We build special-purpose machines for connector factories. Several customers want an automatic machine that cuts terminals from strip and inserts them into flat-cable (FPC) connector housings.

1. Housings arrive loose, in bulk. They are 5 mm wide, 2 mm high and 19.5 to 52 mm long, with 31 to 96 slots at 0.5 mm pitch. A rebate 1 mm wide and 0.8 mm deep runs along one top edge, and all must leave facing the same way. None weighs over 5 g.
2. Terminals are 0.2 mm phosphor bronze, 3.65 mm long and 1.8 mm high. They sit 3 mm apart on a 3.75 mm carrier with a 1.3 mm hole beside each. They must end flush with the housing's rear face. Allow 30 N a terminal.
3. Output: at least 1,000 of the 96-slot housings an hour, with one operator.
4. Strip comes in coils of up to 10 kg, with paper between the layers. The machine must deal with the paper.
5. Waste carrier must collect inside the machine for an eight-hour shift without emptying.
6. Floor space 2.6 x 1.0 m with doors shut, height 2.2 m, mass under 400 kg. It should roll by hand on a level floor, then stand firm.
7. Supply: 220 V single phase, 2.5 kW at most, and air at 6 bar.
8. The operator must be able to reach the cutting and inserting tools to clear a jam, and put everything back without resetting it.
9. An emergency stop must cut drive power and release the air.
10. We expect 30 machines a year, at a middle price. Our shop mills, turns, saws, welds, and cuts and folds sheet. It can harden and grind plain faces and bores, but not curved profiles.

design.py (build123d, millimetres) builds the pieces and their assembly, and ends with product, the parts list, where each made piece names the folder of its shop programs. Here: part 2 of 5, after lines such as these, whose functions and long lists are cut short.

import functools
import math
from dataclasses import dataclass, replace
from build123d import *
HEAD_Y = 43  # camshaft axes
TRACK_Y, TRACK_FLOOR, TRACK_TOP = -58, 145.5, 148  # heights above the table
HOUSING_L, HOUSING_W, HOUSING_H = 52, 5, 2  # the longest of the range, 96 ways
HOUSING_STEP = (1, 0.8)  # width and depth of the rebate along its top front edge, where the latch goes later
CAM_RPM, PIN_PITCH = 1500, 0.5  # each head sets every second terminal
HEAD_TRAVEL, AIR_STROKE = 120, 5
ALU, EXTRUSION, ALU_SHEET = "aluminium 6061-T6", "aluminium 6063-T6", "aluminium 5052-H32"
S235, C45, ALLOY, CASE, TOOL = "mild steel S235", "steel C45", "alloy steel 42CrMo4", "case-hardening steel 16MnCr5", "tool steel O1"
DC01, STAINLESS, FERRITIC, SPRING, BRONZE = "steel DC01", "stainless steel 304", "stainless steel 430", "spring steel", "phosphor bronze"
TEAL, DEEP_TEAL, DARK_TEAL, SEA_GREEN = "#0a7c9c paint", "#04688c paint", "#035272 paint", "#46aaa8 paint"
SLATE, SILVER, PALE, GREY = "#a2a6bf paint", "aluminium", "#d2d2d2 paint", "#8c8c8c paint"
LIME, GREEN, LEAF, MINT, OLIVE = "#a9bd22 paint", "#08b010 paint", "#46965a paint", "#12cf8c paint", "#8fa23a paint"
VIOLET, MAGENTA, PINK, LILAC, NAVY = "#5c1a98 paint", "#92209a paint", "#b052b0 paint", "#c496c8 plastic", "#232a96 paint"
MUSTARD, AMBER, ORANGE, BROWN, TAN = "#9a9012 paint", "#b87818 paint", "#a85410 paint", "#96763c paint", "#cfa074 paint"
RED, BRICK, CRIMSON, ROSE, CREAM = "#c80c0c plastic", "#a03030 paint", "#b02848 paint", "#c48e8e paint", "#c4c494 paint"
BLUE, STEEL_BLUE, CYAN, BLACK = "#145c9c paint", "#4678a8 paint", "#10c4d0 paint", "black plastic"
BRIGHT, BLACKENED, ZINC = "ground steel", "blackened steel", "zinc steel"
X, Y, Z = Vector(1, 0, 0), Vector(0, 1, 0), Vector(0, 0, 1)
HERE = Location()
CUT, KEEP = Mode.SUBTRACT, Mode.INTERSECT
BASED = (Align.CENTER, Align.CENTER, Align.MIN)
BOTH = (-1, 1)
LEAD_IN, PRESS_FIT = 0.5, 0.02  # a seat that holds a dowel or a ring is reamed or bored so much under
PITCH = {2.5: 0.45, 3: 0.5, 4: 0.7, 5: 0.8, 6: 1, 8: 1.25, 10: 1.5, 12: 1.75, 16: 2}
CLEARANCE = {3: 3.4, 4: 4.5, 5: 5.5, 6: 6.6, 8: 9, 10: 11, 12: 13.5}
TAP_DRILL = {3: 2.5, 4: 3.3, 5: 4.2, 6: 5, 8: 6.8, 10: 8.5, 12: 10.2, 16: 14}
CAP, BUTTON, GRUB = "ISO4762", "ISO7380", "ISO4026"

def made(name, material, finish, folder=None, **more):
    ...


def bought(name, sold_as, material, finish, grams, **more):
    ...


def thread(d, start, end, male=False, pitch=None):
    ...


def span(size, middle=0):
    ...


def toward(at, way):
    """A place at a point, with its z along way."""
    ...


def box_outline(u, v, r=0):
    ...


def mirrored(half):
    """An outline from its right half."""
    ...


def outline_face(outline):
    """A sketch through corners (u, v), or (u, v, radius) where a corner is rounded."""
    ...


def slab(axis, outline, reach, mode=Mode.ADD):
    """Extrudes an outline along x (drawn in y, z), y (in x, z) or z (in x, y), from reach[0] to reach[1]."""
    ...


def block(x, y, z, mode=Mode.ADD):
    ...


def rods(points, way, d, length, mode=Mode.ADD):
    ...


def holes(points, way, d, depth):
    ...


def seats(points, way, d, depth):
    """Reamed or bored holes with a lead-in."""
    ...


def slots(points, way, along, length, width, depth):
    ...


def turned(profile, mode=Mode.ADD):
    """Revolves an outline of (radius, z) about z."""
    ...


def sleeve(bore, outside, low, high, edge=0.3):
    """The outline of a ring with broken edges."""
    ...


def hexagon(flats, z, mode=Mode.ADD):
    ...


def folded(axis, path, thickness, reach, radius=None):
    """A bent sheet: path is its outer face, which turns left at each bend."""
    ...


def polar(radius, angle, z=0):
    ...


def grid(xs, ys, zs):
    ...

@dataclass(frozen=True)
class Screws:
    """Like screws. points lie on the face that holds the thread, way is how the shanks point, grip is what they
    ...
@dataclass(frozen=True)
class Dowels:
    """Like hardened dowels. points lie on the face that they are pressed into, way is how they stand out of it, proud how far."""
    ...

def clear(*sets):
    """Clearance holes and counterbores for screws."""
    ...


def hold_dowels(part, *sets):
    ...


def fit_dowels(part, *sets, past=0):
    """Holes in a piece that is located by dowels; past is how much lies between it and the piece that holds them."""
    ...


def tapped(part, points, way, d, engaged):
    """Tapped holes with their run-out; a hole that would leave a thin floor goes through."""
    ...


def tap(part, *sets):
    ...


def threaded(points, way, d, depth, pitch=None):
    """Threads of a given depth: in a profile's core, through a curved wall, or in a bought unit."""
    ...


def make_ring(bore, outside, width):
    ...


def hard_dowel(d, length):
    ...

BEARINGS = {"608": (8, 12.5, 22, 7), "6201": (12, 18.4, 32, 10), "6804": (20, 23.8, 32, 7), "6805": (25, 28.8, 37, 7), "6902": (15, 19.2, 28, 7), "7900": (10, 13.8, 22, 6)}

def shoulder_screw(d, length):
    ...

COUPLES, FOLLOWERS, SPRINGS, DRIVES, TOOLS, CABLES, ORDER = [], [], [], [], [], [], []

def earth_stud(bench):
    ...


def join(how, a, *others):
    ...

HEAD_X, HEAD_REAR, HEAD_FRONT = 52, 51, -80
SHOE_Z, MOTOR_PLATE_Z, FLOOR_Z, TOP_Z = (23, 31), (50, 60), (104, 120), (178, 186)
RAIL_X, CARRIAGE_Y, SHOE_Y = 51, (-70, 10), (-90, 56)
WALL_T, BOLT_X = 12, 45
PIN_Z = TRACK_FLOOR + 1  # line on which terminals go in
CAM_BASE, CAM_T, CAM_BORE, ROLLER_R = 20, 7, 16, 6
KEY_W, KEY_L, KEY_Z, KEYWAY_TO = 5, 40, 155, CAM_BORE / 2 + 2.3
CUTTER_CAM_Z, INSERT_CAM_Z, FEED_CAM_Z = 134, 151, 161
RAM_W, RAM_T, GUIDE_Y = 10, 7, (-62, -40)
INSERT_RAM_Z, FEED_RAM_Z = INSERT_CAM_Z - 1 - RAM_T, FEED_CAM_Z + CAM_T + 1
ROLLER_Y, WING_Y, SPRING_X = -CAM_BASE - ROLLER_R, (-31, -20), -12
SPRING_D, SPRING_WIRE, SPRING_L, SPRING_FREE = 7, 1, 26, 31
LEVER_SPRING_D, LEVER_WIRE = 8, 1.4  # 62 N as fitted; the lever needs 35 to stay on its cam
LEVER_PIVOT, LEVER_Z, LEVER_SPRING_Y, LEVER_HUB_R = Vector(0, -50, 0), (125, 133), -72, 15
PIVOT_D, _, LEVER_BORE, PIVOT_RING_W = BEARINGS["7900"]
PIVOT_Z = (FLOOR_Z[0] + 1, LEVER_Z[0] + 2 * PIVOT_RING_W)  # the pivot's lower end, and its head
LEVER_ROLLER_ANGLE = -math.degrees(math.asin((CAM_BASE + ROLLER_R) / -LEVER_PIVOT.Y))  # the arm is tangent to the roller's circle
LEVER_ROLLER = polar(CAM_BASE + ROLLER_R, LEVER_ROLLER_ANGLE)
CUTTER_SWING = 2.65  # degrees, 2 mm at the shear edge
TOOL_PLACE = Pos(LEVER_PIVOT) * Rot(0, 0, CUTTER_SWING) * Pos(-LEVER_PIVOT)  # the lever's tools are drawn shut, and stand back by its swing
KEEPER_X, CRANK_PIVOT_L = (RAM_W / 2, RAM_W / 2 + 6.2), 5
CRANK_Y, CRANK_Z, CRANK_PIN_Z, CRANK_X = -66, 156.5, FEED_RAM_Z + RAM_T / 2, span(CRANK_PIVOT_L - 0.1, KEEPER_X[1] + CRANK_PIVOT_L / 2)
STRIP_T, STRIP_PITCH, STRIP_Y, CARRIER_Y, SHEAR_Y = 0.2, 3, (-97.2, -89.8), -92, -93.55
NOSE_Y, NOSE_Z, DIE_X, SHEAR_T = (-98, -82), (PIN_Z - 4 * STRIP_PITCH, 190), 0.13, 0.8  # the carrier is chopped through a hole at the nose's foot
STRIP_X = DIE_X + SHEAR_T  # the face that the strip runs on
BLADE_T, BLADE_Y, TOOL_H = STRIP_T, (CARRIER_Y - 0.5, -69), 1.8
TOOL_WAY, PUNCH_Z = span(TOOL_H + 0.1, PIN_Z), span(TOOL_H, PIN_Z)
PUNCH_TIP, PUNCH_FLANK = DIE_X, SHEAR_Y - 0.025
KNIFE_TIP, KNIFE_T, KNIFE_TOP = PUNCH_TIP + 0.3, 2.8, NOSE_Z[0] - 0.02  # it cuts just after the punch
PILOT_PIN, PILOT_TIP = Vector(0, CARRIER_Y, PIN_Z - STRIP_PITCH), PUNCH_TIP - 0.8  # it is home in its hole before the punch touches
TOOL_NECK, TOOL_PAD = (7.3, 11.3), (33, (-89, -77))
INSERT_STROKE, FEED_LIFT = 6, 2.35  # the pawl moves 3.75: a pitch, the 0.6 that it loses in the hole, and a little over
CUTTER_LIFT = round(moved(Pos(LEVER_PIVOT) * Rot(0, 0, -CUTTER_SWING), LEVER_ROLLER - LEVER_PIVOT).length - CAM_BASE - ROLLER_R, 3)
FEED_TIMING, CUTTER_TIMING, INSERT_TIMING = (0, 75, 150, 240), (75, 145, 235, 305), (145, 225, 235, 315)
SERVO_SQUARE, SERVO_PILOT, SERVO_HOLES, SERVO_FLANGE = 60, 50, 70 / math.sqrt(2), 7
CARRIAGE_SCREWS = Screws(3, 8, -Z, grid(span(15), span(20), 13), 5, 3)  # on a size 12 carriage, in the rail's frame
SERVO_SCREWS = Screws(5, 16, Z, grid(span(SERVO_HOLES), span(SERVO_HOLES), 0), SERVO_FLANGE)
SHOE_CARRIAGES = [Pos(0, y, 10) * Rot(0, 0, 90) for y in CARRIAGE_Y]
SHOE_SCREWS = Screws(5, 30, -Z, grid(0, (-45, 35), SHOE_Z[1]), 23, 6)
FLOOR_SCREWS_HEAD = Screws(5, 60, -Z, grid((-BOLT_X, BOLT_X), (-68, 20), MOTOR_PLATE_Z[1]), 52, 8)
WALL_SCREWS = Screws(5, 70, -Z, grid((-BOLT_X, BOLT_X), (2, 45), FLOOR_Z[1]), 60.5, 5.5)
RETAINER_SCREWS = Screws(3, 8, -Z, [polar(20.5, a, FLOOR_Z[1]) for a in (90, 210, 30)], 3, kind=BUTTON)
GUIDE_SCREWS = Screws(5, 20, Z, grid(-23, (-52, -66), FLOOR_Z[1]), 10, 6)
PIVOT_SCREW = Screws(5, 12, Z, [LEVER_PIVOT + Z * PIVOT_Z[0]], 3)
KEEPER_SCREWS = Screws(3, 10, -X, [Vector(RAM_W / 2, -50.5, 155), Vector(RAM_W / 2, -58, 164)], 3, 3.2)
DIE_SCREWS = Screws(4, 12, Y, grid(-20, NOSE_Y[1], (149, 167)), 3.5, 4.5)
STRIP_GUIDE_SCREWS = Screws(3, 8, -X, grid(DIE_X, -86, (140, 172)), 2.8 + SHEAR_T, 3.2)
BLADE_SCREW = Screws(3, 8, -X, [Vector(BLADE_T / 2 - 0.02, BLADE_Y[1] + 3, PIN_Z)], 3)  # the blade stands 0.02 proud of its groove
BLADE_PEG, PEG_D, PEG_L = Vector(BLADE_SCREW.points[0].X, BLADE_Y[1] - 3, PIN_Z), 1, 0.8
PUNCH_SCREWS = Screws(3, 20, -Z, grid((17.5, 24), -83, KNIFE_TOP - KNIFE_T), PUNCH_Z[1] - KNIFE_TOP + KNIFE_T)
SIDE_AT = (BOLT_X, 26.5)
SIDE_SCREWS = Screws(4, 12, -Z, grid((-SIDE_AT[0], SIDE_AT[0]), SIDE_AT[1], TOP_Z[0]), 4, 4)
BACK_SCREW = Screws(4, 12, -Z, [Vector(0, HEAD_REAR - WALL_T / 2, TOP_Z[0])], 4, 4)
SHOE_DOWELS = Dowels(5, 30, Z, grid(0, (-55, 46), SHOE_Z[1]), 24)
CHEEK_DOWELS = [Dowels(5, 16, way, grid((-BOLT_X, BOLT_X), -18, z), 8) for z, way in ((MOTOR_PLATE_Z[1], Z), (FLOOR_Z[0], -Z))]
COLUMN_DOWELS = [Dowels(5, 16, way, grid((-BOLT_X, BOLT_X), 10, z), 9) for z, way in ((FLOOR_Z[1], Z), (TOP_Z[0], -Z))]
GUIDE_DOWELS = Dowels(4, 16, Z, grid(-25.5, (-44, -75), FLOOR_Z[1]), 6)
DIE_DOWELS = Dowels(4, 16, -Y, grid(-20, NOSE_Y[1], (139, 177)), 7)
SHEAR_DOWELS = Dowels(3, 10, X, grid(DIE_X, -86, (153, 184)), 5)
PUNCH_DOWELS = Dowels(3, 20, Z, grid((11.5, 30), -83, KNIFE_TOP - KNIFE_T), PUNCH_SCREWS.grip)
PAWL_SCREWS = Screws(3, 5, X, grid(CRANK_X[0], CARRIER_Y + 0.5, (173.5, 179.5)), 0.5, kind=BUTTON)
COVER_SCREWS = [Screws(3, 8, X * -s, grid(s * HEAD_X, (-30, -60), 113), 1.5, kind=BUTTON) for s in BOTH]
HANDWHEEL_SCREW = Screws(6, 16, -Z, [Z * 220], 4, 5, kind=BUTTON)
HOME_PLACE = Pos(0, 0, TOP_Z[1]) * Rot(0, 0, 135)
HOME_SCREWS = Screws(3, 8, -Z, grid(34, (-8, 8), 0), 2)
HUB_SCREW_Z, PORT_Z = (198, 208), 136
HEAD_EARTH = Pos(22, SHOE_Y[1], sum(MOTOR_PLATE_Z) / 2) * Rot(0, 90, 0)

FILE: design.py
@made("Head back", ALU, LEAF)
def make_head_back():
    with BuildPart() as part:  # the port's plug comes out to oil the cams
        block(span(2 * HEAD_X), (HEAD_REAR - WALL_T, HEAD_REAR), (FLOOR_Z[1], TOP_Z[0]))
        clear(WALL_SCREWS)
        tap(part, BACK_SCREW)
        holes([(0, HEAD_REAR, PORT_Z)], -Y, 20, 2)
        threaded([(0, HEAD_REAR - 2, PORT_Z)], -Y, 8, WALL_T - 2)
        holes(grid((-30, 0, 30), HEAD_REAR, 158) + grid((-30, 30), HEAD_REAR, PORT_Z) + grid((-18, 18), HEAD_REAR, 124), -Y, 3, WALL_T)
        holes(grid((-BOLT_X, BOLT_X), HEAD_REAR, (126, 168)), -Y, 6, 1.5)
    return part.part


@made("Head column", ALU, PALE)
def make_head_column():
    with BuildPart() as part:
        block(span(14, BOLT_X), (-8, 14), (FLOOR_Z[1], TOP_Z[0]))
        clear(WALL_SCREWS)
        fit_dowels(part, *[replace(s, points=s.points[1:]) for s in COLUMN_DOWELS])
    return part.part


@made("Head side", ALU, "#4a2c8c paint")
def make_head_side():
    with BuildPart() as part:
        block(span(8), span(24.8), (FLOOR_Z[1], TOP_Z[0]))
        tapped(part, [Z * TOP_Z[0]], -Z, 4, 8)
    return part.part


TONGUE_X, TONGUE_Y = 34, -32
GUIDE_X, GUIDE_Z = (-30, -10), (139.5, 182)
NIPPLE_AT, GALLERY_Z = Vector(-22, -44.5, GUIDE_Z[1]), 160


@made("Head top", ALU, SEA_GREEN)
def make_head_top():
    with BuildPart() as part:
        slab("z", mirrored([(HEAD_X, HEAD_REAR), (HEAD_X, -8), (TONGUE_X, -8, 4), (TONGUE_X, TONGUE_Y, 8)]), TOP_Z)
        seats([Z * TOP_Z[1]], -Z, BEARINGS["6902"][2], 8)
        clear(WALL_SCREWS, SIDE_SCREWS, BACK_SCREW)
        tap(part, HOME_SCREWS.at(HOME_PLACE))
        hold_dowels(part, COLUMN_DOWELS[1])
    return part.part


@made("Head cover", ALU_SHEET, LEAF)
def make_head_cover():
    x = HEAD_X + 1.5
    with BuildPart() as part:
        folded("y", [(x, 108), (x, TOP_Z[1]), (-x, TOP_Z[1]), (-x, 108)], 1.5, (HEAD_FRONT - 1, -8.5))
        slab("z", box_outline(span(2 * TONGUE_X + 5), (TONGUE_Y - 1, 20), 4), (180, 190), CUT)
        slab("z", box_outline(span(24, NIPPLE_AT.X + 2), (NIPPLE_AT.Y - 5.5, 0), 2), (180, 190), CUT)  # for the grease gun
        block(span(4 * HEAD_X), (-24, 0), (100, FLOOR_Z[1] + 1), CUT)
        clear(*COVER_SCREWS)
    return part.part


@made("Camshaft", ALLOY, BRIGHT)
def make_camshaft():
    seat, top = FLOOR_Z[1], FEED_CAM_Z + CAM_T + 9.5
    r = CAM_BORE / 2 - 0.01
    with BuildPart() as part:
        turned([(0, 81), (6.5, 81), (7, 81.5), (7, 97), (9, 97), (10, 98), (10, 104), (9, 104), (9, 106.2), (10, 106.2), (10, seat), (11.9, seat), (11.9, CUTTER_CAM_Z), (r, CUTTER_CAM_Z),
                (r, top - 0.5), (7.5, top), (7.5, 184.5), (5.99, 184.5), (5.99, 219), (5.5, 219.5), (0, 219.5)])
        thread(20, Z * 97, Z * 104, male=True, pitch=1)
        slots([(r, 0, KEY_Z)], -X, Z, KEY_L, KEY_W, r - 5)
        tapped(part, [Z * 219.5], -Z, 6, 12)
    return part.part


@bought("Cam key", "parallel key DIN 6885 A 5 x 5 x 40", "steel", BRIGHT, 8)
def make_cam_key():
    with BuildPart() as part:
        with BuildSketch(Plane.YZ.offset(5)):
            SlotOverall(KEY_L - 0.1, KEY_W, rotation=90)
        extrude(amount=KEY_W)
    return part.part


def cam_lift(angle, timing):
    """Cycloidal rise and return, from 0 to 1."""
    def ramp(start, end):
        t = min(max((angle - start) / (end - start), 0), 1)
        return t - math.sin(2 * math.pi * t) / (2 * math.pi)
    return ramp(*timing[:2]) - ramp(*timing[2:])


def cam_disc(lift, timing, roller_angle):
    """A cam that turns anticlockwise past a roller at roller_angle."""
    # the flank is finish-milled and case-hardened, where a cam grinder would finish it
    def centre(angle):
        return polar(CAM_BASE + ROLLER_R + lift * cam_lift(angle % 360, timing), roller_angle - angle)
    points = [centre(a) - Z.cross((centre(a + 0.1) - centre(a - 0.1)).normalized()) * ROLLER_R for a in range(0, 360, 3)]
    with BuildSketch() as sketch:
        with BuildLine():
            Spline(*points, periodic=True)
        make_face()
    slab("z", sketch.sketch, (0, CAM_T))
    seats([Z * CAM_T], -Z, CAM_BORE, CAM_T)
    block((0, KEYWAY_TO), span(KEY_W), (0, CAM_T), CUT)


@made("Insertion cam", CASE, BRIGHT)
def make_insertion_cam():
    with BuildPart() as part:
        cam_disc(INSERT_STROKE, INSERT_TIMING, -90)
    return part.part


@made("Cutter cam", CASE, BRIGHT)
def make_cutter_cam():
    with BuildPart() as part:
        cam_disc(CUTTER_LIFT, CUTTER_TIMING, LEVER_ROLLER_ANGLE)
    return part.part


@made("Feed cam", CASE, BRIGHT)
def make_feed_cam():
    with BuildPart() as part:
        cam_disc(FEED_LIFT, FEED_TIMING, -90)
    return part.part


@made("Cam spacer", C45, BLACKENED)
def make_cam_spacer():
    with BuildPart() as part:  # it clears the key
        turned(sleeve(20.7, 27, 0, INSERT_CAM_Z - CUTTER_CAM_Z - CAM_T))
    return part.part


@made("Cam shim", S235, BLACKENED)
def make_cam_shim():
    return make_ring(21, 28, FEED_CAM_Z - INSERT_CAM_Z - CAM_T)


@made("Cam collar", C45, BLACKENED)
def make_cam_collar():
    high = TOP_Z[0] - FEED_CAM_Z - CAM_T
    with BuildPart() as part:  # its nose bears on the top bearing's inner ring
        turned([(10.35, 0), (13.2, 0), (13.5, 0.3), (13.5, high - 1), (9.5, high - 1), (9.5, high), (CAM_BORE / 2 + 0.02, high), (CAM_BORE / 2 + 0.02, 7.3), (10.35, 7.3)])
    return part.part


@made("Home disc", ALU, PALE)
def make_home_disc():
    with BuildPart() as part:
        turned([(6, 185.3), (6.3, 185), (9.5, 185), (9.5, 191), (24, 191), (24, 192.5), (12, 192.5), (12, 202.5), (11.5, 203), (6, 203)])
        slots([(0, 24, 192.5)], -Z, Y, 12, 4.2, 1.5)
        threaded([(12, 0, HUB_SCREW_Z[0])], -X, 4, 7)
    return part.part


@made("Handwheel", ALU, CYAN)
def make_handwheel():
    with BuildPart() as part:  # the rim is knurled
        turned([(6.3, 203), (11.5, 203), (12, 203.5), (12, 214), (17.5, 214), (18.5, 215), (18.5, 228), (17.5, 229), (5.75, 229), (5.75, 224), (3.3, 224), (3.3, 220), (6, 220), (6, 203.3)])
        threaded([(12, 0, HUB_SCREW_Z[1])], -X, 4, 7)
    return part.part


def ram_body(front, z):
    slab("z", [(-RAM_W / 2 + 0.02, front), (RAM_W / 2 - 0.02, front), (RAM_W / 2 - 0.02, WING_Y[1]), (SPRING_X - 5, WING_Y[1], 2), (SPRING_X - 5, WING_Y[0]), (-RAM_W / 2 + 0.02, WING_Y[0], 2)], (z, z + RAM_T))
    threaded([(0, ROLLER_Y, z)], Z, 4, RAM_T)


RAM_FRONT, CLAMP_BACK = -75.5, GUIDE_Y[0] - 0.5


@made("Insertion ram", ALLOY, BRIGHT)
def make_insertion_ram():
    face = BLADE_SCREW.points[0].X
    with BuildPart() as part:  # the groove sets the blade's height, and its end the depth
        ram_body(RAM_FRONT, INSERT_RAM_Z)
        block((face, RAM_W), (-80, CLAMP_BACK + 0.1), (140, 155), CUT)
        slots([(-BLADE_T / 2, BLADE_Y[1] - 10, PIN_Z)], X, Y, 20, TOOL_H + 0.02, 1)
        holes([BLADE_PEG], -X, PEG_D + 0.1, 2)
        tap(part, BLADE_SCREW)
    return part.part


@made("Feed ram", ALLOY, BRIGHT)
def make_feed_ram():
    with BuildPart() as part:
        ram_body(CRANK_Y - 5, FEED_RAM_Z)
        seats([(RAM_W / 2 - 0.02, CRANK_Y, CRANK_PIN_Z)], -X, 3 - PRESS_FIT, RAM_W)
    return part.part


@made("Insertion blade", SPRING, BRIGHT)
def make_insertion_blade():
    with BuildPart() as part:  # with its clamp off it draws out through the nose
        block(span(BLADE_T), (BLADE_Y[0], BLADE_Y[1] - TOOL_H / 2), PUNCH_Z)
        rods([(-BLADE_T / 2, BLADE_Y[1] - TOOL_H / 2, PIN_Z)], X, TOOL_H, BLADE_T)
        holes([BLADE_PEG + X * BLADE_T], -X, PEG_D + 0.1, 2 * BLADE_T)
    return part.part


@made("Blade clamp", C45, BLACKENED)
def make_blade_clamp():
    face = BLADE_SCREW.points[0].X
    with BuildPart() as part:  # its peg goes through the blade into the ram
        block((face, face + BLADE_SCREW.grip), (RAM_FRONT, CLAMP_BACK), span(RAM_T, PIN_Z))
        rods([BLADE_PEG], -X, PEG_D, PEG_L)
        clear(BLADE_SCREW)
    return part.part


RAM_SPRING_Z = (INSERT_RAM_Z + RAM_T / 2, FEED_RAM_Z + RAM_T / 2)
LEVER_SEAT = Vector(6, LEVER_SPRING_Y, sum(LEVER_Z) / 2)


@made("Ram guide", BRONZE, "bronze")
def make_ram_guide():
    arch = LEVER_PIVOT.Y - LEVER_HUB_R - 1
    with BuildPart() as part:  # it bridges the cutter lever's hub
        block(GUIDE_X, (NOSE_Y[1], GUIDE_Y[1]), (FLOOR_Z[1], GUIDE_Z[1]))
        block((GUIDE_X[1], RAM_W / 2), GUIDE_Y, GUIDE_Z)
        slab("x", [(0, FLOOR_Z[1]), (0, GUIDE_Z[0]), (arch, GUIDE_Z[0], 3), (arch, FLOOR_Z[1])], (-LEVER_HUB_R - 1.5, 0), CUT)
        for z in RAM_SPRING_Z:
            block(span(RAM_W), GUIDE_Y, span(RAM_T + 0.05, z), CUT)
        holes(grid(SPRING_X, WING_Y[0] - SPRING_L, RAM_SPRING_Z), Y, SPRING_D + 0.6, SPRING_L)
        holes([LEVER_SEAT - X * SPRING_L], X, LEVER_SPRING_D + 0.5, SPRING_L)
        fit_dowels(part, GUIDE_DOWELS)
        hold_dowels(part, DIE_DOWELS)
        tap(part, GUIDE_SCREWS, KEEPER_SCREWS, DIE_SCREWS)
        # grease goes down from the nipple, across, and along a groove under the keeper to both rams
        threaded([NIPPLE_AT], -Z, 6, 8)
        holes([NIPPLE_AT], -Z, TAP_DRILL[6], NIPPLE_AT.Z - GALLERY_Z + 3)
        holes([(NIPPLE_AT.X, NIPPLE_AT.Y, GALLERY_Z)], X, 3, RAM_W / 2 - NIPPLE_AT.X)
        block(span(2, RAM_W / 2), span(3.5, NIPPLE_AT.Y), RAM_SPRING_Z, CUT)
    return part.part


GREASE_NIPPLE_D = 6  # thread, major diameter
GREASE_NIPPLE_DEEP = 5.5  # length of the thread
GREASE_NIPPLE_AF = 7  # hexagon, across flats
GREASE_NIPPLE_BODY = 3  # height of the hexagon
GREASE_NIPPLE_ANGLE = 0  # the head's lean from the thread's axis
GREASE_NIPPLE_Z = 3  # height at which the head's axis leaves the thread's
GREASE_NIPPLE_OUT = 0  # along the head's axis to its foot
GREASE_NIPPLE_HEAD = 6.5  # diameter of the head's bead, which the coupler grips


@bought("Grease nipple", "grease nipple M6, DIN 71412 A, straight", "zinc steel", ZINC, 3.1,
        threads=[{"male": True, "d": GREASE_NIPPLE_D, "pitch": PITCH[GREASE_NIPPLE_D], "from": [0, 0, -GREASE_NIPPLE_DEEP], "to": [0, 0, 0]}])
def make_grease_nipple_nipple():
    lean = math.radians(GREASE_NIPPLE_ANGLE)
    along = (math.sin(lean), 0, math.cos(lean))
    with BuildPart() as nipple:
        Cylinder(GREASE_NIPPLE_D / 2, GREASE_NIPPLE_DEEP, align=(Align.CENTER, Align.CENTER, Align.MAX))
        chamfer(nipple.edges().group_by(Axis.Z)[0], 0.6)
        with BuildSketch():
            RegularPolygon(GREASE_NIPPLE_AF / 2, 6, major_radius=False, rotation=30)  # a flat faces +x
        extrude(amount=GREASE_NIPPLE_BODY)
        with BuildSketch(Plane(origin=(0, 0, GREASE_NIPPLE_Z), x_dir=(along[2], 0, -along[0]), z_dir=(0, -1, 0))):  # half the head
            f = GREASE_NIPPLE_OUT
            Polygon((0, 0), (3, 0), (3, f), (2.45, f + 1.4), (2.45, f + 2.8), (GREASE_NIPPLE_HEAD / 2, f + 3.8), (GREASE_NIPPLE_HEAD / 2, f + 4.9), (1.6, f + 7.5), (0, f + 7.5), align=None)
        revolve(axis=Axis((0, 0, GREASE_NIPPLE_Z), along))
        with Locations(Plane(origin=(0, 0, GREASE_NIPPLE_Z), x_dir=(along[2], 0, -along[0]), z_dir=along).offset(GREASE_NIPPLE_OUT + 7.5)):
            Cylinder(1, 1, mode=Mode.SUBTRACT)
            with Locations((0, 0, -0.9)):
                Sphere(0.9)  # the ball that closes it
        with Locations((0, 0, -GREASE_NIPPLE_DEEP)):
            Cylinder(1.25, GREASE_NIPPLE_DEEP + GREASE_NIPPLE_Z, align=(Align.CENTER, Align.CENTER, Align.MIN), mode=Mode.SUBTRACT)
    return nipple.part


@made("Ram keeper", BRONZE, "bronze")
def make_ram_keeper():
    front, back, notch = -75, GUIDE_Y[1], CRANK_Z - 5.5
    with BuildPart() as part:  # the notch lets a key reach the blade's clamp
        slab("x", [(back, GUIDE_Z[0]), (back, GUIDE_Z[1]), (front, GUIDE_Z[1]), (front, notch), (GUIDE_Y[0], notch, 2), (GUIDE_Y[0], GUIDE_Z[0])], KEEPER_X)
        slots([(KEEPER_X[1], CRANK_Y - FEED_LIFT / 2, CRANK_PIN_Z)], -X, Y, 8, 4, 7)
        clear(KEEPER_SCREWS)
        tapped(part, [(KEEPER_X[1], CRANK_Y, CRANK_Z)], -X, 3, 5)
    return part.part


DIE_MOUTH = 2


@made("Cutting die", TOOL, BRIGHT)
def make_cutting_die():
    top = NOSE_Z[1]
    with BuildPart() as part:  # its channel leads the blade, and the terminal before it, to the housing
        slab("z", [(GUIDE_X[0], NOSE_Y[1]), (GUIDE_X[0], -90), (-11, -90), (-11, NOSE_Y[0]), (DIE_X, NOSE_Y[0]), (DIE_X, NOSE_Y[1])], NOSE_Z)
        slab("y", [(DIE_X, top - DIE_MOUTH), (DIE_X, top), (DIE_X - DIE_MOUTH, top)], NOSE_Y, CUT)
        block(span(2 * DIE_X), NOSE_Y, TOOL_WAY, CUT)
        holes([PILOT_PIN + X * DIE_X], -X, 1.5, 2)
        fit_dowels(part, DIE_DOWELS)
        hold_dowels(part, SHEAR_DOWELS)
        clear(DIE_SCREWS)
        tap(part, STRIP_GUIDE_SCREWS)
    return part.part


@made("Shear plate", TOOL, BRIGHT)
def make_shear_plate():
    with BuildPart() as part:  # covers the channel; the notch's end shears off the terminal, the lower edge the carrier
        block((DIE_X, STRIP_X), NOSE_Y, (NOSE_Z[0], NOSE_Z[1] - DIE_MOUTH))
        block((DIE_X, STRIP_X), (NOSE_Y[0], SHEAR_Y), TOOL_WAY, CUT)
        holes([PILOT_PIN], X, 1.5, STRIP_X)
        fit_dowels(part, SHEAR_DOWELS)
        clear(STRIP_GUIDE_SCREWS)
    return part.part


STRIP_GUIDE_X, STRIP_GUIDE_Z, STRIP_WAY_X, FUNNEL_L = STRIP_X + 6, (NOSE_Z[0] + 0.2, 202), STRIP_X + STRIP_T + 0.1, 6
PILOT_AT, STRIP_FIBRE = Vector(STRIP_GUIDE_X, CARRIER_Y, PIN_Z + 13 * STRIP_PITCH), Vector(STRIP_GUIDE_X, CARRIER_Y - 2, 192.5)


@made("Strip guide", ALLOY, "#c87878 paint", inside=BRIGHT)
def make_strip_guide():
    (low, top), (a, b) = STRIP_GUIDE_Z, STRIP_Y
    with BuildPart() as part:  # the strip runs down a bare, hardened groove that holds both its edges, from a funnel at the top
        block((STRIP_X, STRIP_GUIDE_X), NOSE_Y, STRIP_GUIDE_Z)
        slab("x", [(a, low), (b, low), (b, NOSE_Z[1]), (b + 3, top), (a - 0.5, top), (a, NOSE_Z[1])], (STRIP_X, STRIP_WAY_X), CUT)
        slab("y", [(STRIP_X, top - FUNNEL_L), (STRIP_X + FUNNEL_L * math.tan(math.radians(30)), top), (STRIP_X, top)], NOSE_Y, CUT)
        block((0, 8), (NOSE_Y[0], SHEAR_Y + 0.45), TOOL_WAY, CUT)
        holes([PILOT_PIN], X, CLEARANCE[3], 8)
        slots([(0, CARRIER_Y, 160)], X, Z, 16, 3, 8)  # for the pawl
        fit_dowels(part, SHEAR_DOWELS, past=SHEAR_T)
        clear(STRIP_GUIDE_SCREWS)
        tapped(part, [PILOT_AT, STRIP_FIBRE], -X, 4, 6)
    return part.part


@made("Cutter lever", ALLOY, BLACKENED)
def make_cutter_lever():
    r, p = LEVER_ROLLER, LEVER_PIVOT
    with BuildPart() as part:
        with BuildSketch() as outline:
            add(outline_face([(-6, p.Y + 10), (LEVER_SEAT.X, p.Y - 10), (LEVER_SEAT.X, -78), (9, -89), (35, -89, 2), (35, -75), (19, -66, 6), (13, p.Y), (r.X + 8, r.Y + 2, 4), (r.X - 3, r.Y + 8, 4)]))
            with Locations(p):
                Circle(LEVER_HUB_R)
            fillet(outline.vertices().sort_by_distance(p + Vector(LEVER_SEAT.X, -LEVER_HUB_R))[0], 3)
        slab("z", outline.sketch, LEVER_Z)
        rods([p + Z * LEVER_Z[0]], Z, 2 * LEVER_HUB_R, PIVOT_Z[1] + 1 - LEVER_Z[0])
        block((0, 40), (-90, -75), (KNIFE_TOP - KNIFE_T, LEVER_Z[1]), CUT)
        seats([p + Z * LEVER_Z[0]], Z, LEVER_BORE - PRESS_FIT, 2 * PIVOT_RING_W)
        holes([p + Z * LEVER_Z[0]], Z, LEVER_BORE - 3, 14)
        threaded([r + Z * LEVER_Z[0]], Z, 4, LEVER_Z[1] - LEVER_Z[0])
        tap(part, PUNCH_SCREWS.at(TOOL_PLACE))
        hold_dowels(part, PUNCH_DOWELS.at(TOOL_PLACE))
    return part.part


@made("Lever pivot", ALLOY, BRIGHT)
def make_lever_pivot():
    (low, head), r = PIVOT_Z, PIVOT_D / 2
    with BuildPart() as part:  # its screw draws the head down on the bearings' inner rings
        turned([(0, low), (r - 0.5, low), (r, low + 0.5), (r, head), (6.8, head), (6.8, head + 1.7), (6.5, head + 2), (0, head + 2)])
        tap(part, PIVOT_SCREW.at(Pos(-LEVER_PIVOT)))
    return part.part


@made("Pivot spacer", C45, BLACKENED)
def make_pivot_spacer():
    with BuildPart() as part:  # faced to suit, it sets the height of punch and knife
        turned(sleeve(PIVOT_D + 0.1, 13.8, FLOOR_Z[1], LEVER_Z[0]))
    return part.part


def tool_plate(part, nose, z):
    """One of the three plates on the lever's pad; nose is the outline of its working end."""
    x, (front, back) = TOOL_PAD
    slab("z", [*nose, (TOOL_NECK[1], front, 1.5), (x, front), (x, back), (TOOL_NECK[0], back)], z)
    clear(PUNCH_SCREWS)
    fit_dowels(part, PUNCH_DOWELS, past=z[0] - KNIFE_TOP + KNIFE_T)


@made("Cutter punch", TOOL, BRIGHT)
def make_cutter_punch():
    front = STRIP_Y[0] - 0.3
    with BuildPart() as part:
        tool_plate(part, [(TOOL_NECK[0], PUNCH_FLANK), (PUNCH_TIP, PUNCH_FLANK), (PUNCH_TIP, front), (TOOL_NECK[1], front, 1)], PUNCH_Z)
    return part.part


@made("Carrier knife", TOOL, BRIGHT)
def make_carrier_knife():
    front, back = STRIP_Y[0] - 0.3, STRIP_Y[1] + 0.3
    with BuildPart() as part:  # chops the bare carrier into chips of one pitch
        tool_plate(part, [(TOOL_NECK[0], back, 1.5), (KNIFE_TIP, back), (KNIFE_TIP, front), (TOOL_NECK[1], front, 1)], (KNIFE_TOP - KNIFE_T, KNIFE_TOP))
    return part.part


@made("Tool spacer", ALLOY, BLACKENED)
def make_tool_spacer():
    with BuildPart() as part:  # it carries the pilot
        tool_plate(part, [(x, CARRIER_Y - 3) for x in TOOL_NECK], (KNIFE_TOP, PUNCH_Z[0]))
        seats([PILOT_PIN + X * TOOL_NECK[1]], -X, 2.5 - PRESS_FIT, TOOL_NECK[1] - TOOL_NECK[0])
    return part.part


@bought("Pilot pin", "straight pilot punch 2.5 x 12, tapered point 1.27, HSS, ground", "hardened steel, 62 HRC", BRIGHT, 0.4)
def make_pilot_pin():
    with BuildPart() as part:  # draws the carrier's hole the last 0.4 into line
        turned([(0, 0), (0.2, 0), (0.635, 0.7), (0.635, 3.5), (1.25, 4.2), (1.25, 12), (0, 12)])
    return part.part


PAWL_T, PAWL_W, PAWL_TIP, PAWL_TOP, PAWL_PRELOAD = 0.5, 1, (STRIP_X + 0.42, 158.5), 183, 2
FORK_W, CRANK_BUSH = 3.03, (4, 8, 4)
PAWL_KNEE = PAWL_TIP[1] + CRANK_X[0] - PAWL_TIP[0]  # the leaf lies at 45 degrees


@made("Feed crank", ALLOY, BLACKENED)
def make_feed_crank():
    y, z = CRANK_Y, CRANK_Z
    with BuildPart() as part:  # the fork takes the feed ram's pin
        slab("x", [(y + 6.5, z - 6.5, 5), (y + 6.5, z + 4), (y + 5, 177), (y - 5, 177), (y - 5, z + 7, 3), (-87, z + 11, 3), (-87, PAWL_TOP), (-95.5, PAWL_TOP), (-95.5, z + 7, 3), (y - 4, z - 6.5, 5)], CRANK_X)
        slots([(CRANK_X[1], y, 177)], -X, Z, 15, FORK_W, 5)
        seats([(CRANK_X[1], y, z)], -X, CRANK_BUSH[1], 5)
        tap(part, PAWL_SCREWS)
    return part.part


@made("Feed pawl", SPRING, BRIGHT)
def make_feed_pawl():
    y = CARRIER_Y
    with BuildPart() as part:  # its tip rides in the carrier's holes and springs out of them on the way back
        folded("y", [PAWL_TIP, (CRANK_X[0], PAWL_KNEE), (CRANK_X[0], PAWL_TOP)], PAWL_T, (y - 3, y + 4), radius=2)
        for side in ((y - 4, y - PAWL_W / 2), (y + PAWL_W / 2, y + 5)):
            block((-2, 14), side, (150, PAWL_KNEE + 1.5), CUT)
        clear(PAWL_SCREWS)
    return part.part


@made("Return spring", SPRING, "spring steel")
def make_return_spring():
    return make_ring(SPRING_D - 2 * SPRING_WIRE, SPRING_D, SPRING_L)


@made("Lever spring", SPRING, "spring steel")
def make_lever_spring():
    return make_ring(LEVER_SPRING_D - 2 * LEVER_WIRE, LEVER_SPRING_D, SPRING_L)


@bought("Cam follower", "needle cam follower 12 x 8, short stud M4, sealed", "bearing steel", BRIGHT, 7)
def make_cam_follower():
    with BuildPart() as part:
        turned([(0, -6.5), (2, -6.5), (2, 0), (3.5, 0), (3.5, 1), (ROLLER_R, 1), (ROLLER_R, 9), (0, 9)])
        hexagon(2.5, (6, 9), CUT)
        thread(4, -Z * 6.5, Z * 0, male=True)
    return part.part


@bought("Crank bush", "sintered bronze bush 4 x 8 x 4", "sintered bronze SINT-A50, oil-soaked", "bronze", 1)
def make_crank_bush():
    return make_ring(*CRANK_BUSH)


@bought("Pilot plunger", "ball plunger M4 x 9, ball 2.5, 10 N, with locking patch", "steel", BLACKENED, 0.6)
def make_pilot_plunger():
    with BuildPart() as part:  # clicks into the carrier's holes, and holds 6 N against the pawl's drag of 1.3
        turned([(0, 3.6), (2, 3.6), (2, -5.4), (1.1, -5.4), (0.5, -5.95), (0, -5.95)])
        hexagon(2, (2, 3.6), CUT)
        thread(4, Z * 3.6, -Z * 5.4, male=True)
    return part.part


@bought("Fibre head", "diffuse optical fibre head M4, on 2 m of twin fibre", "brass", BLACK, 1.3)
def make_fibre_head():
    with BuildPart() as part:
        turned([(0, -5), (2, -5), (2, 0), (3, 0), (3, 2), (1.5, 2), (1.5, 9), (0, 9)])
        thread(4, Z * 0, -Z * 5, male=True)
    return part.part


@bought("Home sensor", "slotted photo sensor 24 V 25 mA, NPN, gap 5", "PBT", "#8c2820 plastic", 6)
def make_home_sensor():
    with BuildPart() as part:
        block((30, 38), span(24), (0, 2))
        block((19, 42), span(8), (0, 12))
        block((19, 27), span(8), (3, 8.5), CUT)
        clear(HOME_SCREWS)
    return part.part


def lock_nut(d, outside, collar, high):
    turned([(d / 2, 0), (collar / 2, 0), (collar / 2, 2), (outside / 2, 2), (outside / 2, high), (d / 2, high)])
    with Locations(Z * high), PolarLocations(outside / 2, 4):
        Box(3, 3, 6, mode=CUT)
    thread(d, Z * 0, Z * high, pitch=1)


@bought("Camshaft nut", "precision lock nut M20 x 1, 28 x 8", "steel", BLACKENED, 18)
def make_camshaft_nut():
    with BuildPart() as part:
        lock_nut(20, 28, 23.6, 8)
    return part.part


def coupling(outside, length, low_bore, high_bore):
    r, a, b = outside / 2, length / 2 - 2, length / 2 + 2
    turned([(low_bore / 2, 0), (r, 0), (r, a), (r - 2, a), (r - 2, b), (r, b), (r, length), (high_bore / 2, length), (high_bore / 2, length / 2), (low_bore / 2, length / 2)])


@bought("Cam coupling", "disc coupling 34 x 32 with clamp hubs, bores 14 and 14, 4 N m", "aluminium", SILVER, 60)
def make_cam_coupling():
    with BuildPart() as part:
        coupling(34, 32, 14, 14.002)
    return part.part


def servo_stator(length, shaft, leads):
    """A 60 mm servo: flange on z = 0, body below; its two leads and plugs point to +y from (depth, reach)."""
    s, c = SERVO_SQUARE / 2, 17
    slab("z", box_outline(span(2 * s), span(2 * s), 4), (-SERVO_FLANGE, 0))
    slab("z", mirrored([(s - c, -s), (s, c - s), (s, s - c), (s - c, s)]), (22 - length, -SERVO_FLANGE))
    rods([Z * (22 - length)], -Z, 56, 22)
    rods([Z * 0], Z, SERVO_PILOT, 3)
    for depth, reach in leads:
        block(span(20), (s - 4, s + 9), span(16, -depth))
        rods([(0, s, -depth)], Y, 6, reach)
        block(span(13), (s + reach, s + reach + 18), span(13, -depth))
    holes([Z * 3], -Z, shaft + 0.2, 23)
    clear(SERVO_SCREWS)


def servo_rotor(shaft, length):
    turned([(0, -19.9), (shaft / 2, -19.9), (shaft / 2, length - 0.5), (shaft / 2 - 0.5, length), (0, length)])


CAM_SERVO, CAM_SERVO_LEADS = "AC servo motor 400 W 200 V 2.4 A, 60 mm flange, 1.27 N m, 3000 rpm, 17-bit encoder", ((84, 14), (104, 14))


@bought("Cam servo", CAM_SERVO, "aluminium", GREY, 1240)
def make_cam_servo():
    with BuildPart() as part:
        servo_stator(115, 14, CAM_SERVO_LEADS)
    return part.part


@bought("Cam servo shaft", CAM_SERVO, "steel", BRIGHT, 60)
def make_cam_servo_shaft():
    with BuildPart() as part:
        servo_rotor(14, 30)
    return part.part

def build_cam_box(box):
    """Floor plate, camshaft, rams, lever and tools: put together on the bench, every thread with threadlocker, and tried by hand."""
    floor = box.put("Head floor")
    rings = [box.bearing("6804", Pos(0, 0, FLOOR_Z[1] - 7 * k), Z, "camshaft") for k in (2, 1)]
    box.mount("Bearing retainer", RETAINER_SCREWS)
    shaft = box.put("Camshaft", body="camshaft")
    join("press", shaft, *[inner for inner, _ in rings])
    box.put("Camshaft nut", toward(Z * (FLOOR_Z[1] - 14), -Z), -Z, 40, "camshaft")
    join("press", shaft, box.put("Cam key", Pos(0, 0, KEY_Z), X, 20, "camshaft"))

    box.put("Pivot spacer", Pos(LEVER_PIVOT))
    lever = box.aside(body="cutter")
    arm = lever.put("Cutter lever")
    pair = [lever.bearing("7900", Pos(LEVER_PIVOT + Z * (LEVER_Z[0] + k * PIVOT_RING_W)), -Z, box.body) for k in (1, 0)]
    join("press", arm, *[outer for _, outer in pair])
    rollers = {"cutter": lever.put("Cam follower", Pos(LEVER_ROLLER + Z * LEVER_Z[1]))}
    box.fit(lever, "cutter lever", Z, 120)
    join("press", box.put("Lever pivot", Pos(LEVER_PIVOT)), *[inner for inner, _ in pair])
    box.put("Shaft washer", Pos(PIVOT_SCREW.seats[0]), -Z, 20)
    box.screw(PIVOT_SCREW)
    stack = (("Cutter cam", CUTTER_CAM_Z), ("Cam spacer", CUTTER_CAM_Z + CAM_T), ("Insertion cam", INSERT_CAM_Z), ("Cam shim", INSERT_CAM_Z + CAM_T), ("Feed cam", FEED_CAM_Z), ("Cam collar", FEED_CAM_Z + CAM_T))
    cams = {name: box.put(name, Pos(0, 0, z), Z, 100, "camshaft") for name, z in stack}

    guide = box.aside()
    guide_block = guide.put("Ram guide")
    guide.put("Grease nipple", Pos(NIPPLE_AT), Z, 20)
    springs = [("Return spring", Vector(SPRING_X, WING_Y[0] - SPRING_L, z), Y, body) for z, body in zip(RAM_SPRING_Z, ("insertion ram", "feed ram"))]
    for name, start, way, body in [*springs, ("Lever spring", LEVER_SEAT - X * SPRING_L, X, "cutter")]:
        box.spring(guide.put(name, toward(start, way), way, 40), start, start + way * SPRING_L, body)
    insert = box.aside(body="insertion ram")
    insert.put("Insertion ram")
    rollers["insertion ram"] = insert.put("Cam follower", Pos(0, ROLLER_Y, INSERT_RAM_Z + RAM_T), Z, 20)
    guide.fit(insert, "insertion ram", X, 40)
    feed = box.aside(body="feed ram")
    ram = feed.put("Feed ram")
    pin = feed.put(hard_dowel(3, 20), toward((CRANK_X[1] - 20, CRANK_Y, CRANK_PIN_Z), X), X, 30)
    join("press", ram, pin)
    rollers["feed ram"] = feed.put("Cam follower", toward((0, ROLLER_Y, FEED_RAM_Z), -Z), -Z, 20)
    guide.fit(feed, "feed ram", X, 40)
    guide.mount("Ram keeper", KEEPER_SCREWS)
    box.fit(guide, "ram guide", -X, 80)
    box.dowel(GUIDE_DOWELS, floor, -Z)
    box.screw(GUIDE_SCREWS)

    box.dowel(DIE_DOWELS, guide_block)
    nose = box.aside()
    nose.dowel(SHEAR_DOWELS, nose.put("Cutting die"))
    nose.put("Shear plate", way=X, travel=20)
    nose.mount("Strip guide", STRIP_GUIDE_SCREWS)
    nose.put("Pilot plunger", toward(PILOT_AT, X), X, 20)
    nose.put("Fibre head", toward(STRIP_FIBRE, X), X, 20)
    box.fit(nose, "nose", -Y, 40)
    box.screw(DIE_SCREWS)
    blade = box.put("Insertion blade", way=-Y, travel=40, body="insertion ram")
    box.mount("Blade clamp", BLADE_SCREW, body="insertion ram")
    tools = box.on(TOOL_PLACE, "cutter")
    tools.put("Carrier knife", way=X, travel=40)
    spacer = tools.aside()
    join("press", spacer.put("Tool spacer"), spacer.put("Pilot pin", toward(PILOT_PIN + X * PILOT_TIP, X), X, 20))
    tools.fit(spacer, "tool spacer", X, 40)
    tools.put("Cutter punch", way=X, travel=40)
    tools.dowel(PUNCH_DOWELS, arm)
    tools.screw(PUNCH_SCREWS)
    crank = box.aside(body="feed crank")
    fork = crank.put("Feed crank")
    join("press", fork, crank.put("Crank bush", toward((sum(CRANK_X) / 2 - CRANK_BUSH[2] / 2, CRANK_Y, CRANK_Z), X), X, 20))
    crank.mount("Feed pawl", PAWL_SCREWS)
    box.fit(crank, "feed crank", X, 50)
    box.put(shoulder_screw(4, CRANK_PIVOT_L), toward((KEEPER_X[1] + CRANK_PIVOT_L, CRANK_Y, CRANK_Z), X), X, 20)

    box.joint("camshaft", "hinge", Z * FLOOR_Z[1], Z)
    box.joint("cutter", "hinge", LEVER_PIVOT + Z * LEVER_SEAT.Z, -Z, (0, CUTTER_SWING))
    box.joint("insertion ram", "slide", (0, GUIDE_Y[1], PIN_Z), -Y, (0, INSERT_STROKE))
    box.joint("feed ram", "slide", (0, GUIDE_Y[1], CRANK_PIN_Z), -Y, (0, FEED_LIFT))
    ratio = round(math.degrees(1 / (CRANK_PIN_Z - CRANK_Z)), 2)
    box.joint("feed crank", "hinge", (sum(CRANK_X) / 2, CRANK_Y, CRANK_Z), X, (0, round(ratio * FEED_LIFT + 0.02, 2)))
    for joint, cam in (("cutter", "Cutter cam"), ("insertion ram", "Insertion cam"), ("feed ram", "Feed cam")):
        FOLLOWERS.append({"joint": box.named(joint), "between": [rollers[joint], cams[cam]], "toward": -1})
    COUPLES.append({"follows": box.named("feed crank"), "drive": box.named("feed ram"), "ratio": ratio, "between": [fork, pin]})
    TOOLS.append({"on": blade, "at": box.point((0, BLADE_Y[0], PIN_Z)), "payload_kg": 0.005})
    box.dowel(CHEEK_DOWELS[1], floor)
    box.dowel(COLUMN_DOWELS[0], floor)
    return shaft


def build_head(head):
    """The head on its four carriages."""
    shoes = [head.mount("Head shoe", CARRIAGE_SCREWS.at(*SHOE_CARRIAGES), place=Pos(s * RAIL_X, 0)) for s in BOTH]
    head.dowel(SHOE_DOWELS.at(Pos(-RAIL_X, 0)), shoes[0])
    head.put("Height shim", [Pos(s * RAIL_X, 0) for s in BOTH])
    risers = head.put("Head riser", [Pos(s * RAIL_X, 0) for s in BOTH])
    drive, flange = head.aside(), Pos(0, 0, MOTOR_PLATE_Z[0])
    plate = drive.put("Motor plate")
    drive.dowel(CHEEK_DOWELS[0], plate)
    earth_stud(drive.on(HEAD_EARTH))
    servo = drive.unit({"Cam servo": None, "Cam servo shaft": "camshaft"}, flange, -Z)
    drive.screw(SERVO_SCREWS.at(flange))
    coupler = drive.put("Cam coupling", Pos(0, 0, 64.5), body="camshaft")
    head.fit(drive, "cam drive", Z, 200)
    head.screw(SHOE_SCREWS.at(Pos(RAIL_X, 0), Pos(-RAIL_X, 0)))
    head.put("Head cheek", [Pos(s * BOLT_X, 0) for s in BOTH])
    box = head.aside()
    shaft = build_cam_box(box)
    head.fit(box, "cam box", Z, 120)
    join("clamp", coupler, shaft, servo[1])
    head.screw(FLOOR_SCREWS_HEAD)
    head.put("Head column", [HERE, Pos(-2 * BOLT_X, 0)])
    head.put("Head back")
    head.put("Head side", [Pos(s * SIDE_AT[0], SIDE_AT[1]) for s in BOTH])
    top = head.aside()
    top.dowel(COLUMN_DOWELS[1], top.put("Head top"))
    head.fit(top, "head top", Z, 80)
    head.screw(WALL_SCREWS, SIDE_SCREWS, BACK_SCREW)
    inner, outer = head.bearing("6902", Pos(0, 0, TOP_Z[0]), Z, "camshaft", 60)
    join("press", shaft, inner)
    head.put("Home disc", body="camshaft")
    head.put("Handwheel", body="camshaft")
    head.screw(HANDWHEEL_SCREW, Screws(4, 6, -X, grid(12, 0, HUB_SCREW_Z), 0, kind=GRUB), body="camshaft")
    head.mount("Home sensor", HOME_SCREWS, place=HOME_PLACE, way=X, travel=30)
    head.mount("Head cover", *COVER_SCREWS, way=Z, travel=100)
    head.screw(Screws(8, 8, -Y, [(0, HEAD_REAR - 2, PORT_Z)], 0, kind=GRUB))
    head.drive("camshaft", servo, 1.27, 3.8, CAM_RPM * 6)
    return shoes, risers, plate


# ================================================================ station (origin on the table, in line with the camshaft)
BASE_X, BASE_Y, BASE_T = (-98, 252), (-145, 230), 10
WINDOW = box_outline(span(68), (5, 198), 6)
HEAD_RAIL_Y, RAIL_PITCH = (-73, 191), 50
BASE_SCREWS = Screws(8, 20, -Z, grid((-79, 76, 229), 210, 0) + grid((-79, 229), -36, 0), 5, 5, BUTTON)
BASE_DOWELS, BASE_SPARE_HOLES = [Vector(143, 113, 0), Vector(-79, 20, 0)], [(190, 113, 0), (185, -20, 0)]
CABLE_HOLE_D, BASE_CABLE_HOLE = 40, Vector(166, 189, 0)
SCRAP_AT, CHUTE_D, CHUTE_Z, CHUTE_MITRE, SCRAP_D, SCRAP_L = Vector(-1, -48.7, 0), 12, (0.5, 130.6), 30, 16, 470
HEAD_END, LATCH_GAP = HEAD_Y + SHOE_Y[1], 0.7
LATCH_Y, LATCH_X, LATCH_Z, LATCH_H, LATCH_BALL_X = HEAD_END + LATCH_GAP, 84, 36, 20, 35
LATCH_BLOCK_SCREWS = Screws(6, 16, Z, grid(0, (-20, 4), BASE_T), 3.5, 6.5)
LATCH_PLACES = [Pos(s * LATCH_X, LATCH_Y) for s in BOTH]
DEPTH_STOP_D, DEPTH_RANGE = 10, 0.5
DEPTH_STOP_SCREW = Screws(4, 25, -Z, [X * DEPTH_RANGE], 19)
DEPTH_STOPS = [Pos(s * (RAIL_X + 12), HEAD_Y + SHOE_Y[0] - DEPTH_STOP_D / 2, BASE_T) * Rot(0, 0, 90 - 90 * s) for s in BOTH]
POST_X = -25
STOP_POST_SCREWS = Screws(4, 16, -Y, grid(span(14, POST_X), BASE_Y[1], 5), 5.5, 4.5)
BUFFER_AT = Vector(POST_X, BASE_Y[1], 55)
TOGGLE_AT = Vector(LATCH_X + 4, LATCH_Y - 14, 62)
TOGGLE_SCREWS = Screws(3, 8, -Z, grid(span(16), (-24.5, -3.5), 46), 3)


def rail_screws(length, pitch=RAIL_PITCH):
    """A screw in every second hole."""
    count = (length - 10) // pitch + 1
    return Screws(3, 10, -Z, grid([(k - (count - 1) / 2) * pitch for k in range(count)], 0, 0), 3.5, 4.5)


def rail_section(play):
    w, n = 6 + play, 5 + play
    return mirrored([(w, -play), (w, 3.6), (n, 4.6), (n, 5.4), (w, 6.4), (w, 8 + play)])


def guide_rail(length):
    slab("x", rail_section(0), span(length))
    clear(rail_screws(length, RAIL_PITCH // 2))


def guide_carriage():
    block(span(21.7), span(27), (3, 13))
    block(span(34.7), span(26), (3, 12.5))
    slab("x", rail_section(0.05), span(40), CUT)
    threaded(CARRIAGE_SCREWS.points, -Z, 3, 4.2)


def fit_rail(bench, kind, length, carriages, body):
    """Each carriage is pushed between two of the rail's screws while they go in."""
    screws = rail_screws(length)
    _, *copies = bench.step([bench.copy(f"{kind} rail", HERE), *[bench.copy(f"{kind} carriage", Pos(x, 0), body) for x in carriages]], Z, 40)
    gaps = [p.X + RAIL_PITCH / 2 for p in screws.points[:-1]]
    bench.screw(screws, aside={copy: bench.way(X * min((g - x for g in gaps), key=abs)) for copy, x in zip(copies, carriages)})


HEAD_RAIL_L = HEAD_RAIL_Y[1] - HEAD_RAIL_Y[0]
HEAD_RAILS = [Pos(s * RAIL_X, sum(HEAD_RAIL_Y) / 2, BASE_T) * Rot(0, 0, 90) for s in BOTH]
HEAD_GUIDE = f"profile rail and carriage miniature 12, standard, {HEAD_RAIL_L} long, 2.84 kN"


@bought("Head rail", HEAD_GUIDE, "bearing steel", MINT, 172)
def make_head_rail():
    with BuildPart() as part:
        guide_rail(HEAD_RAIL_L)
    return part.part


@bought("Head carriage", HEAD_GUIDE, "bearing steel", BRIGHT, 34)
def make_head_carriage():
    with BuildPart() as part:
        guide_carriage()
    return part.part


@made("Station plate", ALU, VIOLET)
def make_station_plate():
    with BuildPart() as part:
        slab("z", box_outline(BASE_X, BASE_Y, 3), (0, BASE_T))
        slab("z", WINDOW, (0, BASE_T), CUT)
        holes([BASE_CABLE_HOLE], Z, CABLE_HOLE_D, BASE_T)
        holes([SCRAP_AT], Z, CHUTE_D + 0.1, BASE_T)
        holes(BASE_SPARE_HOLES, Z, 5, BASE_T)
        seats([p + Z * BASE_T for p in BASE_DOWELS], -Z, 8, BASE_T)
        hold_dowels(part, END_PLATE_DOWELS)
        clear(BASE_SCREWS, END_PLATE_SCREWS, LATCH_BLOCK_SCREWS.at(*LATCH_PLACES))
        tap(part, rail_screws(HEAD_RAIL_L).at(*HEAD_RAILS), STOP_POST_SCREWS, DEPTH_STOP_SCREW.at(*DEPTH_STOPS))
    return part.part


@made("Depth stop", C45, BLACKENED)
def make_depth_stop():
    with BuildPart() as part:  # an eccentric: turned about its screw, it sets how deep the terminals go, and the screw clamps it
        Cylinder(DEPTH_STOP_D / 2, DEPTH_STOP_SCREW.grip, align=BASED)
        clear(DEPTH_STOP_SCREW)
    return part.part


@made("Latch block", C45, MUSTARD)
def make_latch_block():
    with BuildPart() as part:  # the bar lies on the ledge, shut or thrown over
        slab("x", [(-28, BASE_T), (12, BASE_T), (12, LATCH_Z - LATCH_H / 2), (0, LATCH_Z - LATCH_H / 2), (0, 46), (-28, 46)], span(26))
        tapped(part, [Z * LATCH_Z], -Y, 5, 8)
        tap(part, LATCH_BLOCK_SCREWS, TOGGLE_SCREWS)
    return part.part


def latch_bar(part):
    h = LATCH_H / 2
    with BuildSketch() as sketch:
        Circle(h - 0.3)
        add(outline_face([(0, 0.3 - h), (6, -h), (46, -h, 2), (46, h, 2), (6, h), (0, h - 0.3)]))
        with Locations((20, 0)):
            SlotOverall(16, 7, mode=CUT)
    slab("y", sketch.sketch, (0.03, 11.9))
    seats([Y * 11.9], -Y, 6, 12)
    tapped(part, [(LATCH_BALL_X, 11.9, 0)], -Y, 8, 12)


@bought("Latch plunger", "spring ball plunger M8 x 16, ball 4.5, stroke 1.5, 38 to 68 N, with locking patch", "steel", BLACKENED, 4.5)
def make_latch_plunger():
    with BuildPart() as part:  # pressed in by half its stroke, it holds the head on the depth stops, and the bar shut
        rods([Z * 0], Z, 8, 16)
        with Locations(Z * (2.25 - LATCH_GAP)):
            Sphere(2.25)
        hexagon(4, (13, 16), CUT)
        thread(8, Z * 16, Z * 0, male=True)
    return part.part


@made("Left latch", C45, BRICK, "latch_bar")
def make_left_latch():
    with BuildPart() as part:
        latch_bar(part)
    return part.part


@made("Right latch", C45, PALE, "latch_bar")
def make_right_latch():
    with BuildPart() as part:
        latch_bar(part)
    return part.part


@made("Stop post", ALU, STEEL_BLUE)
def make_stop_post():
    with BuildPart() as part:
        slab("y", box_outline(span(26, POST_X), (0.5, 62), 3), (BASE_Y[1], BASE_Y[1] + 10))
        clear(STOP_POST_SCREWS)
        tapped(part, [BUFFER_AT], Y, 3, 6)
    return part.part


BUFFER_L = BASE_Y[1] - HEAD_END - HEAD_TRAVEL


@bought("Rubber stop", f"rubber buffer 8 x {BUFFER_L}, stud M3", "rubber", "black rubber", 2)
def make_rubber_stop():
    with BuildPart() as part:
        turned([(0, -6), (1.5, -6), (1.5, 0), (4, 0), (4, BUFFER_L - 1), (3, BUFFER_L), (0, BUFFER_L)])
        thread(3, -Z * 6, Z * 0, male=True)
    return part.part


TOGGLE = "upright toggle clamp, 900 N, with rubber spindle; it locks past dead centre"


@bought("Toggle base", TOGGLE, "steel", GREY, 32)
def make_toggle_base():
    x = TOGGLE_AT.X - LATCH_X
    with BuildPart() as part:
        block((-12, 13), (-28, 0), (46, 49))
        for y in (-21, -10):
            slab("y", [(x - 7, 49), (x + 8, 49), (x + 6, 69, 4), (x - 6, 69, 4)], (y, y + 3))
        rods([(x, -21, TOGGLE_AT.Z)], Y, 5, 14)
        clear(TOGGLE_SCREWS)
    return part.part


@bought("Toggle lever", TOGGLE, "steel", GREY, 90)
def make_toggle_lever():
    pad, z = 62 - TOGGLE_AT.X, MOTOR_PLATE_Z[1] - TOGGLE_AT.Z
    with BuildPart() as part:
        slab("y", [(pad - 4, 6), (-9, 6), (-5, -6, 3), (6, -6, 4), (6, 10), (-4, 50), (-16, 50), (-12, 14), (pad - 4, 14)], span(7.8))
        rods([(pad, 0, z)], Z, 7, 22)
        rods([(-4, -5.5, 22), (-9, -5.5, 38)], Y, 6, 11)
        holes([-Y * 4], Y, 5.05, 8)
    return part.part


@bought("Toggle grip", TOGGLE, "PVC", RED, 30)
def make_toggle_grip():
    with BuildPart() as part:
        slab("x", [(-12, 50, 2), (12, 50, 2), (12, 158, 10), (-12, 158, 10)], span(13, -10))
    return part.part


@made("Scrap chute", STAINLESS, "stainless steel")
def make_scrap_chute():
    (low, top), rise = CHUTE_Z, CHUTE_D * math.tan(math.radians(CHUTE_MITRE))
    with BuildPart() as part:  # its high side stands behind the knife's stroke and catches the chips
        rods([Z * low], Z, CHUTE_D, top - low + rise)
        holes([Z * low], Z, CHUTE_D - 2, top - low + rise)
        slab("y", [(-CHUTE_D, top + rise), (CHUTE_D, top - rise), (CHUTE_D, top + rise)], span(2 * CHUTE_D), CUT)
    return part.part


@made("Scrap tube", STAINLESS, "stainless steel")
def make_scrap_tube():
    with BuildPart() as part:  # leads the chips from the table to the bin
        Cylinder(SCRAP_D / 2, SCRAP_L, align=(Align.CENTER, Align.CENTER, Align.MAX))
        Hole(SCRAP_D / 2 - 1)
    return part.part


def pan(x, y, depth, t):
    """A sheet on z = 0 with four flanges folded up; the corners are left open."""
    gap = 2 * t + 0.5
    folded("y", [(x[0], depth), (x[0], 0), (x[1], 0), (x[1], depth)], t, (y[0] + gap, y[1] - gap))
    folded("x", [(y[0], depth), (y[0], 0), (y[1], 0), (y[1], depth)], t, (x[0] + gap, x[1] - gap))


@bought("Scrap bin", "stacking box 300 x 200 x 170, 8 litres", "PP", "grey plastic", 450)
def make_scrap_bin():
    with BuildPart() as part:  # a shift's chips fill it a little over half
        slab("z", box_outline(span(300), span(200), 12), (0, 170))
        slab("z", box_outline(span(296), span(196), 10), (2, 170), CUT)
    return part.part


# ---------------------------------------------------------------- indexer: two ball-screw slides take turns to step a housing past the tool
END_X, END_Y, INDEXER_TOP = ((-98, -86), (183, 195)), (-145, -75), 179
INDEXER_X, INSIDE_X = (END_X[0][0], END_X[1][1]), (END_X[0][1], END_X[1][0])
SCREW_Y, SCREW_Z, LEAD = -115, {"upper": 143, "lower": 78}, 5
SLIDER_AT = {"upper": 106, "lower": 128}
SLIDER_RANGE = (INSIDE_X[0] + BUFFER_L + 24, INSIDE_X[1] - BUFFER_L - 40)
WALL_Y, SLIDER_Y, ARM_T = (-161, END_Y[0]), (-132, -87), 7
BRACKET_X = (INDEXER_X[1], INDEXER_X[1] + 60)
INDEX_RAIL_L, INDEX_RAIL_X, LIMIT_X = 226, 69, (-52, 169)  # one sensor trips 5 short of the far buffer, the other is home
CYLINDER_Y, CYLINDER_Z = SLIDER_Y[1] + ARM_T + 7, {"upper": 186, "lower": 107.5}
FINGER_Y, FINGER_T, FINGER_L = TRACK_Y + HOUSING_STEP[0] / 2, 2, 34.5
GATE_X, GATE_T, HOLD_X = 110, 3, HOUSING_L + 8  # the plunger that holds the second housing lies HOLD_X before the gate
BEARING_SHIM, SHIM_NIP = (15, 21, 0.5), 0.03  # the shim stands proud of its seat, so that the drive plate clamps the outer rings
PAIR_X = BRACKET_X[0] + BEARING_SHIM[2] - SHIM_NIP
AXES = [Vector(0, SCREW_Y, z) for z in SCREW_Z.values()]

END_MIDDLES = [sum(x) / 2 for x in END_X]
END_PLATE_SCREWS = Screws(5, 14, Z, grid(END_MIDDLES, (-133, -87), BASE_T), 4.5, 5.5)
END_PLATE_DOWELS = Dowels(5, 16, Z, grid(END_MIDDLES, sum(END_Y) / 2, BASE_T), 8)
TRACK_LOW, TRACK_REAR = 128, -48
TRACK_RESTS = Dowels(4, 16, Y, grid(END_MIDDLES, END_Y[1], TRACK_LOW - 2), 8)  # the track lies on them
INDEX_WALL_SCREWS = Screws(4, 16, Y, grid((-90, 187), END_Y[0], (32, 88, 156)), 8, 8)
TIE_SCREWS = [Screws(5, 16, X * -s, grid(x, (-125, -95), 41), 6, 6) for s, x in zip(BOTH, INSIDE_X)]
LID_SCREWS = Screws(3, 8, -Z, grid(END_MIDDLES, (-136, -100), INDEXER_TOP), 3, kind=BUTTON)
APRON_SCREWS = Screws(3, 8, -Z, grid((-50, 147), -91, INDEXER_TOP), 3, kind=BUTTON)
PAN_SCREWS = Screws(4, 10, Y, grid((-80, 177), WALL_Y[0], (22, 165)), 1.5, kind=BUTTON)
TRACK_SCREWS = Screws(4, 25, -Y, grid(END_MIDDLES, END_Y[1], 134), 17, 10)
# about a ball screw's axis
BRACKET_SCREWS = Screws(4, 16, X, grid(BRACKET_X[0], (-22, 22), (-24, 24)), 7.5, 4.5)
BRACKET_COVER_SCREWS = Screws(3, 8, Y, grid(BRACKET_X[0] + 30, -30, (-24.5, 24.5)), 1.5, kind=BUTTON)
INDEX_SERVO_PLACE = Pos(BRACKET_X[1], 0, 0) * Plane((0, 0, 0), x_dir=Z, z_dir=-X).location * Rot(0, 0, 180)
INDEX_RAIL = Plane((0, END_Y[0] - SCREW_Y, 0), x_dir=X, z_dir=Y).location
LIMIT_SCREWS = Screws(3, 12, -Y, grid((0, 8), END_Y[0] - SCREW_Y, 19), 7.5, 3.5)
BUFFER_SPOTS = ((Vector(INSIDE_X[0], 0, 17), X), (Vector(INSIDE_X[1], -13, 16), -X))
# about a slider
NUT_SCREWS = Screws(4, 18, X, [Vector(-14, 0, 0) + Y * p.X + Z * p.Y for p in (polar(16, a) for a in (45, 135, 225, 315))], 10)
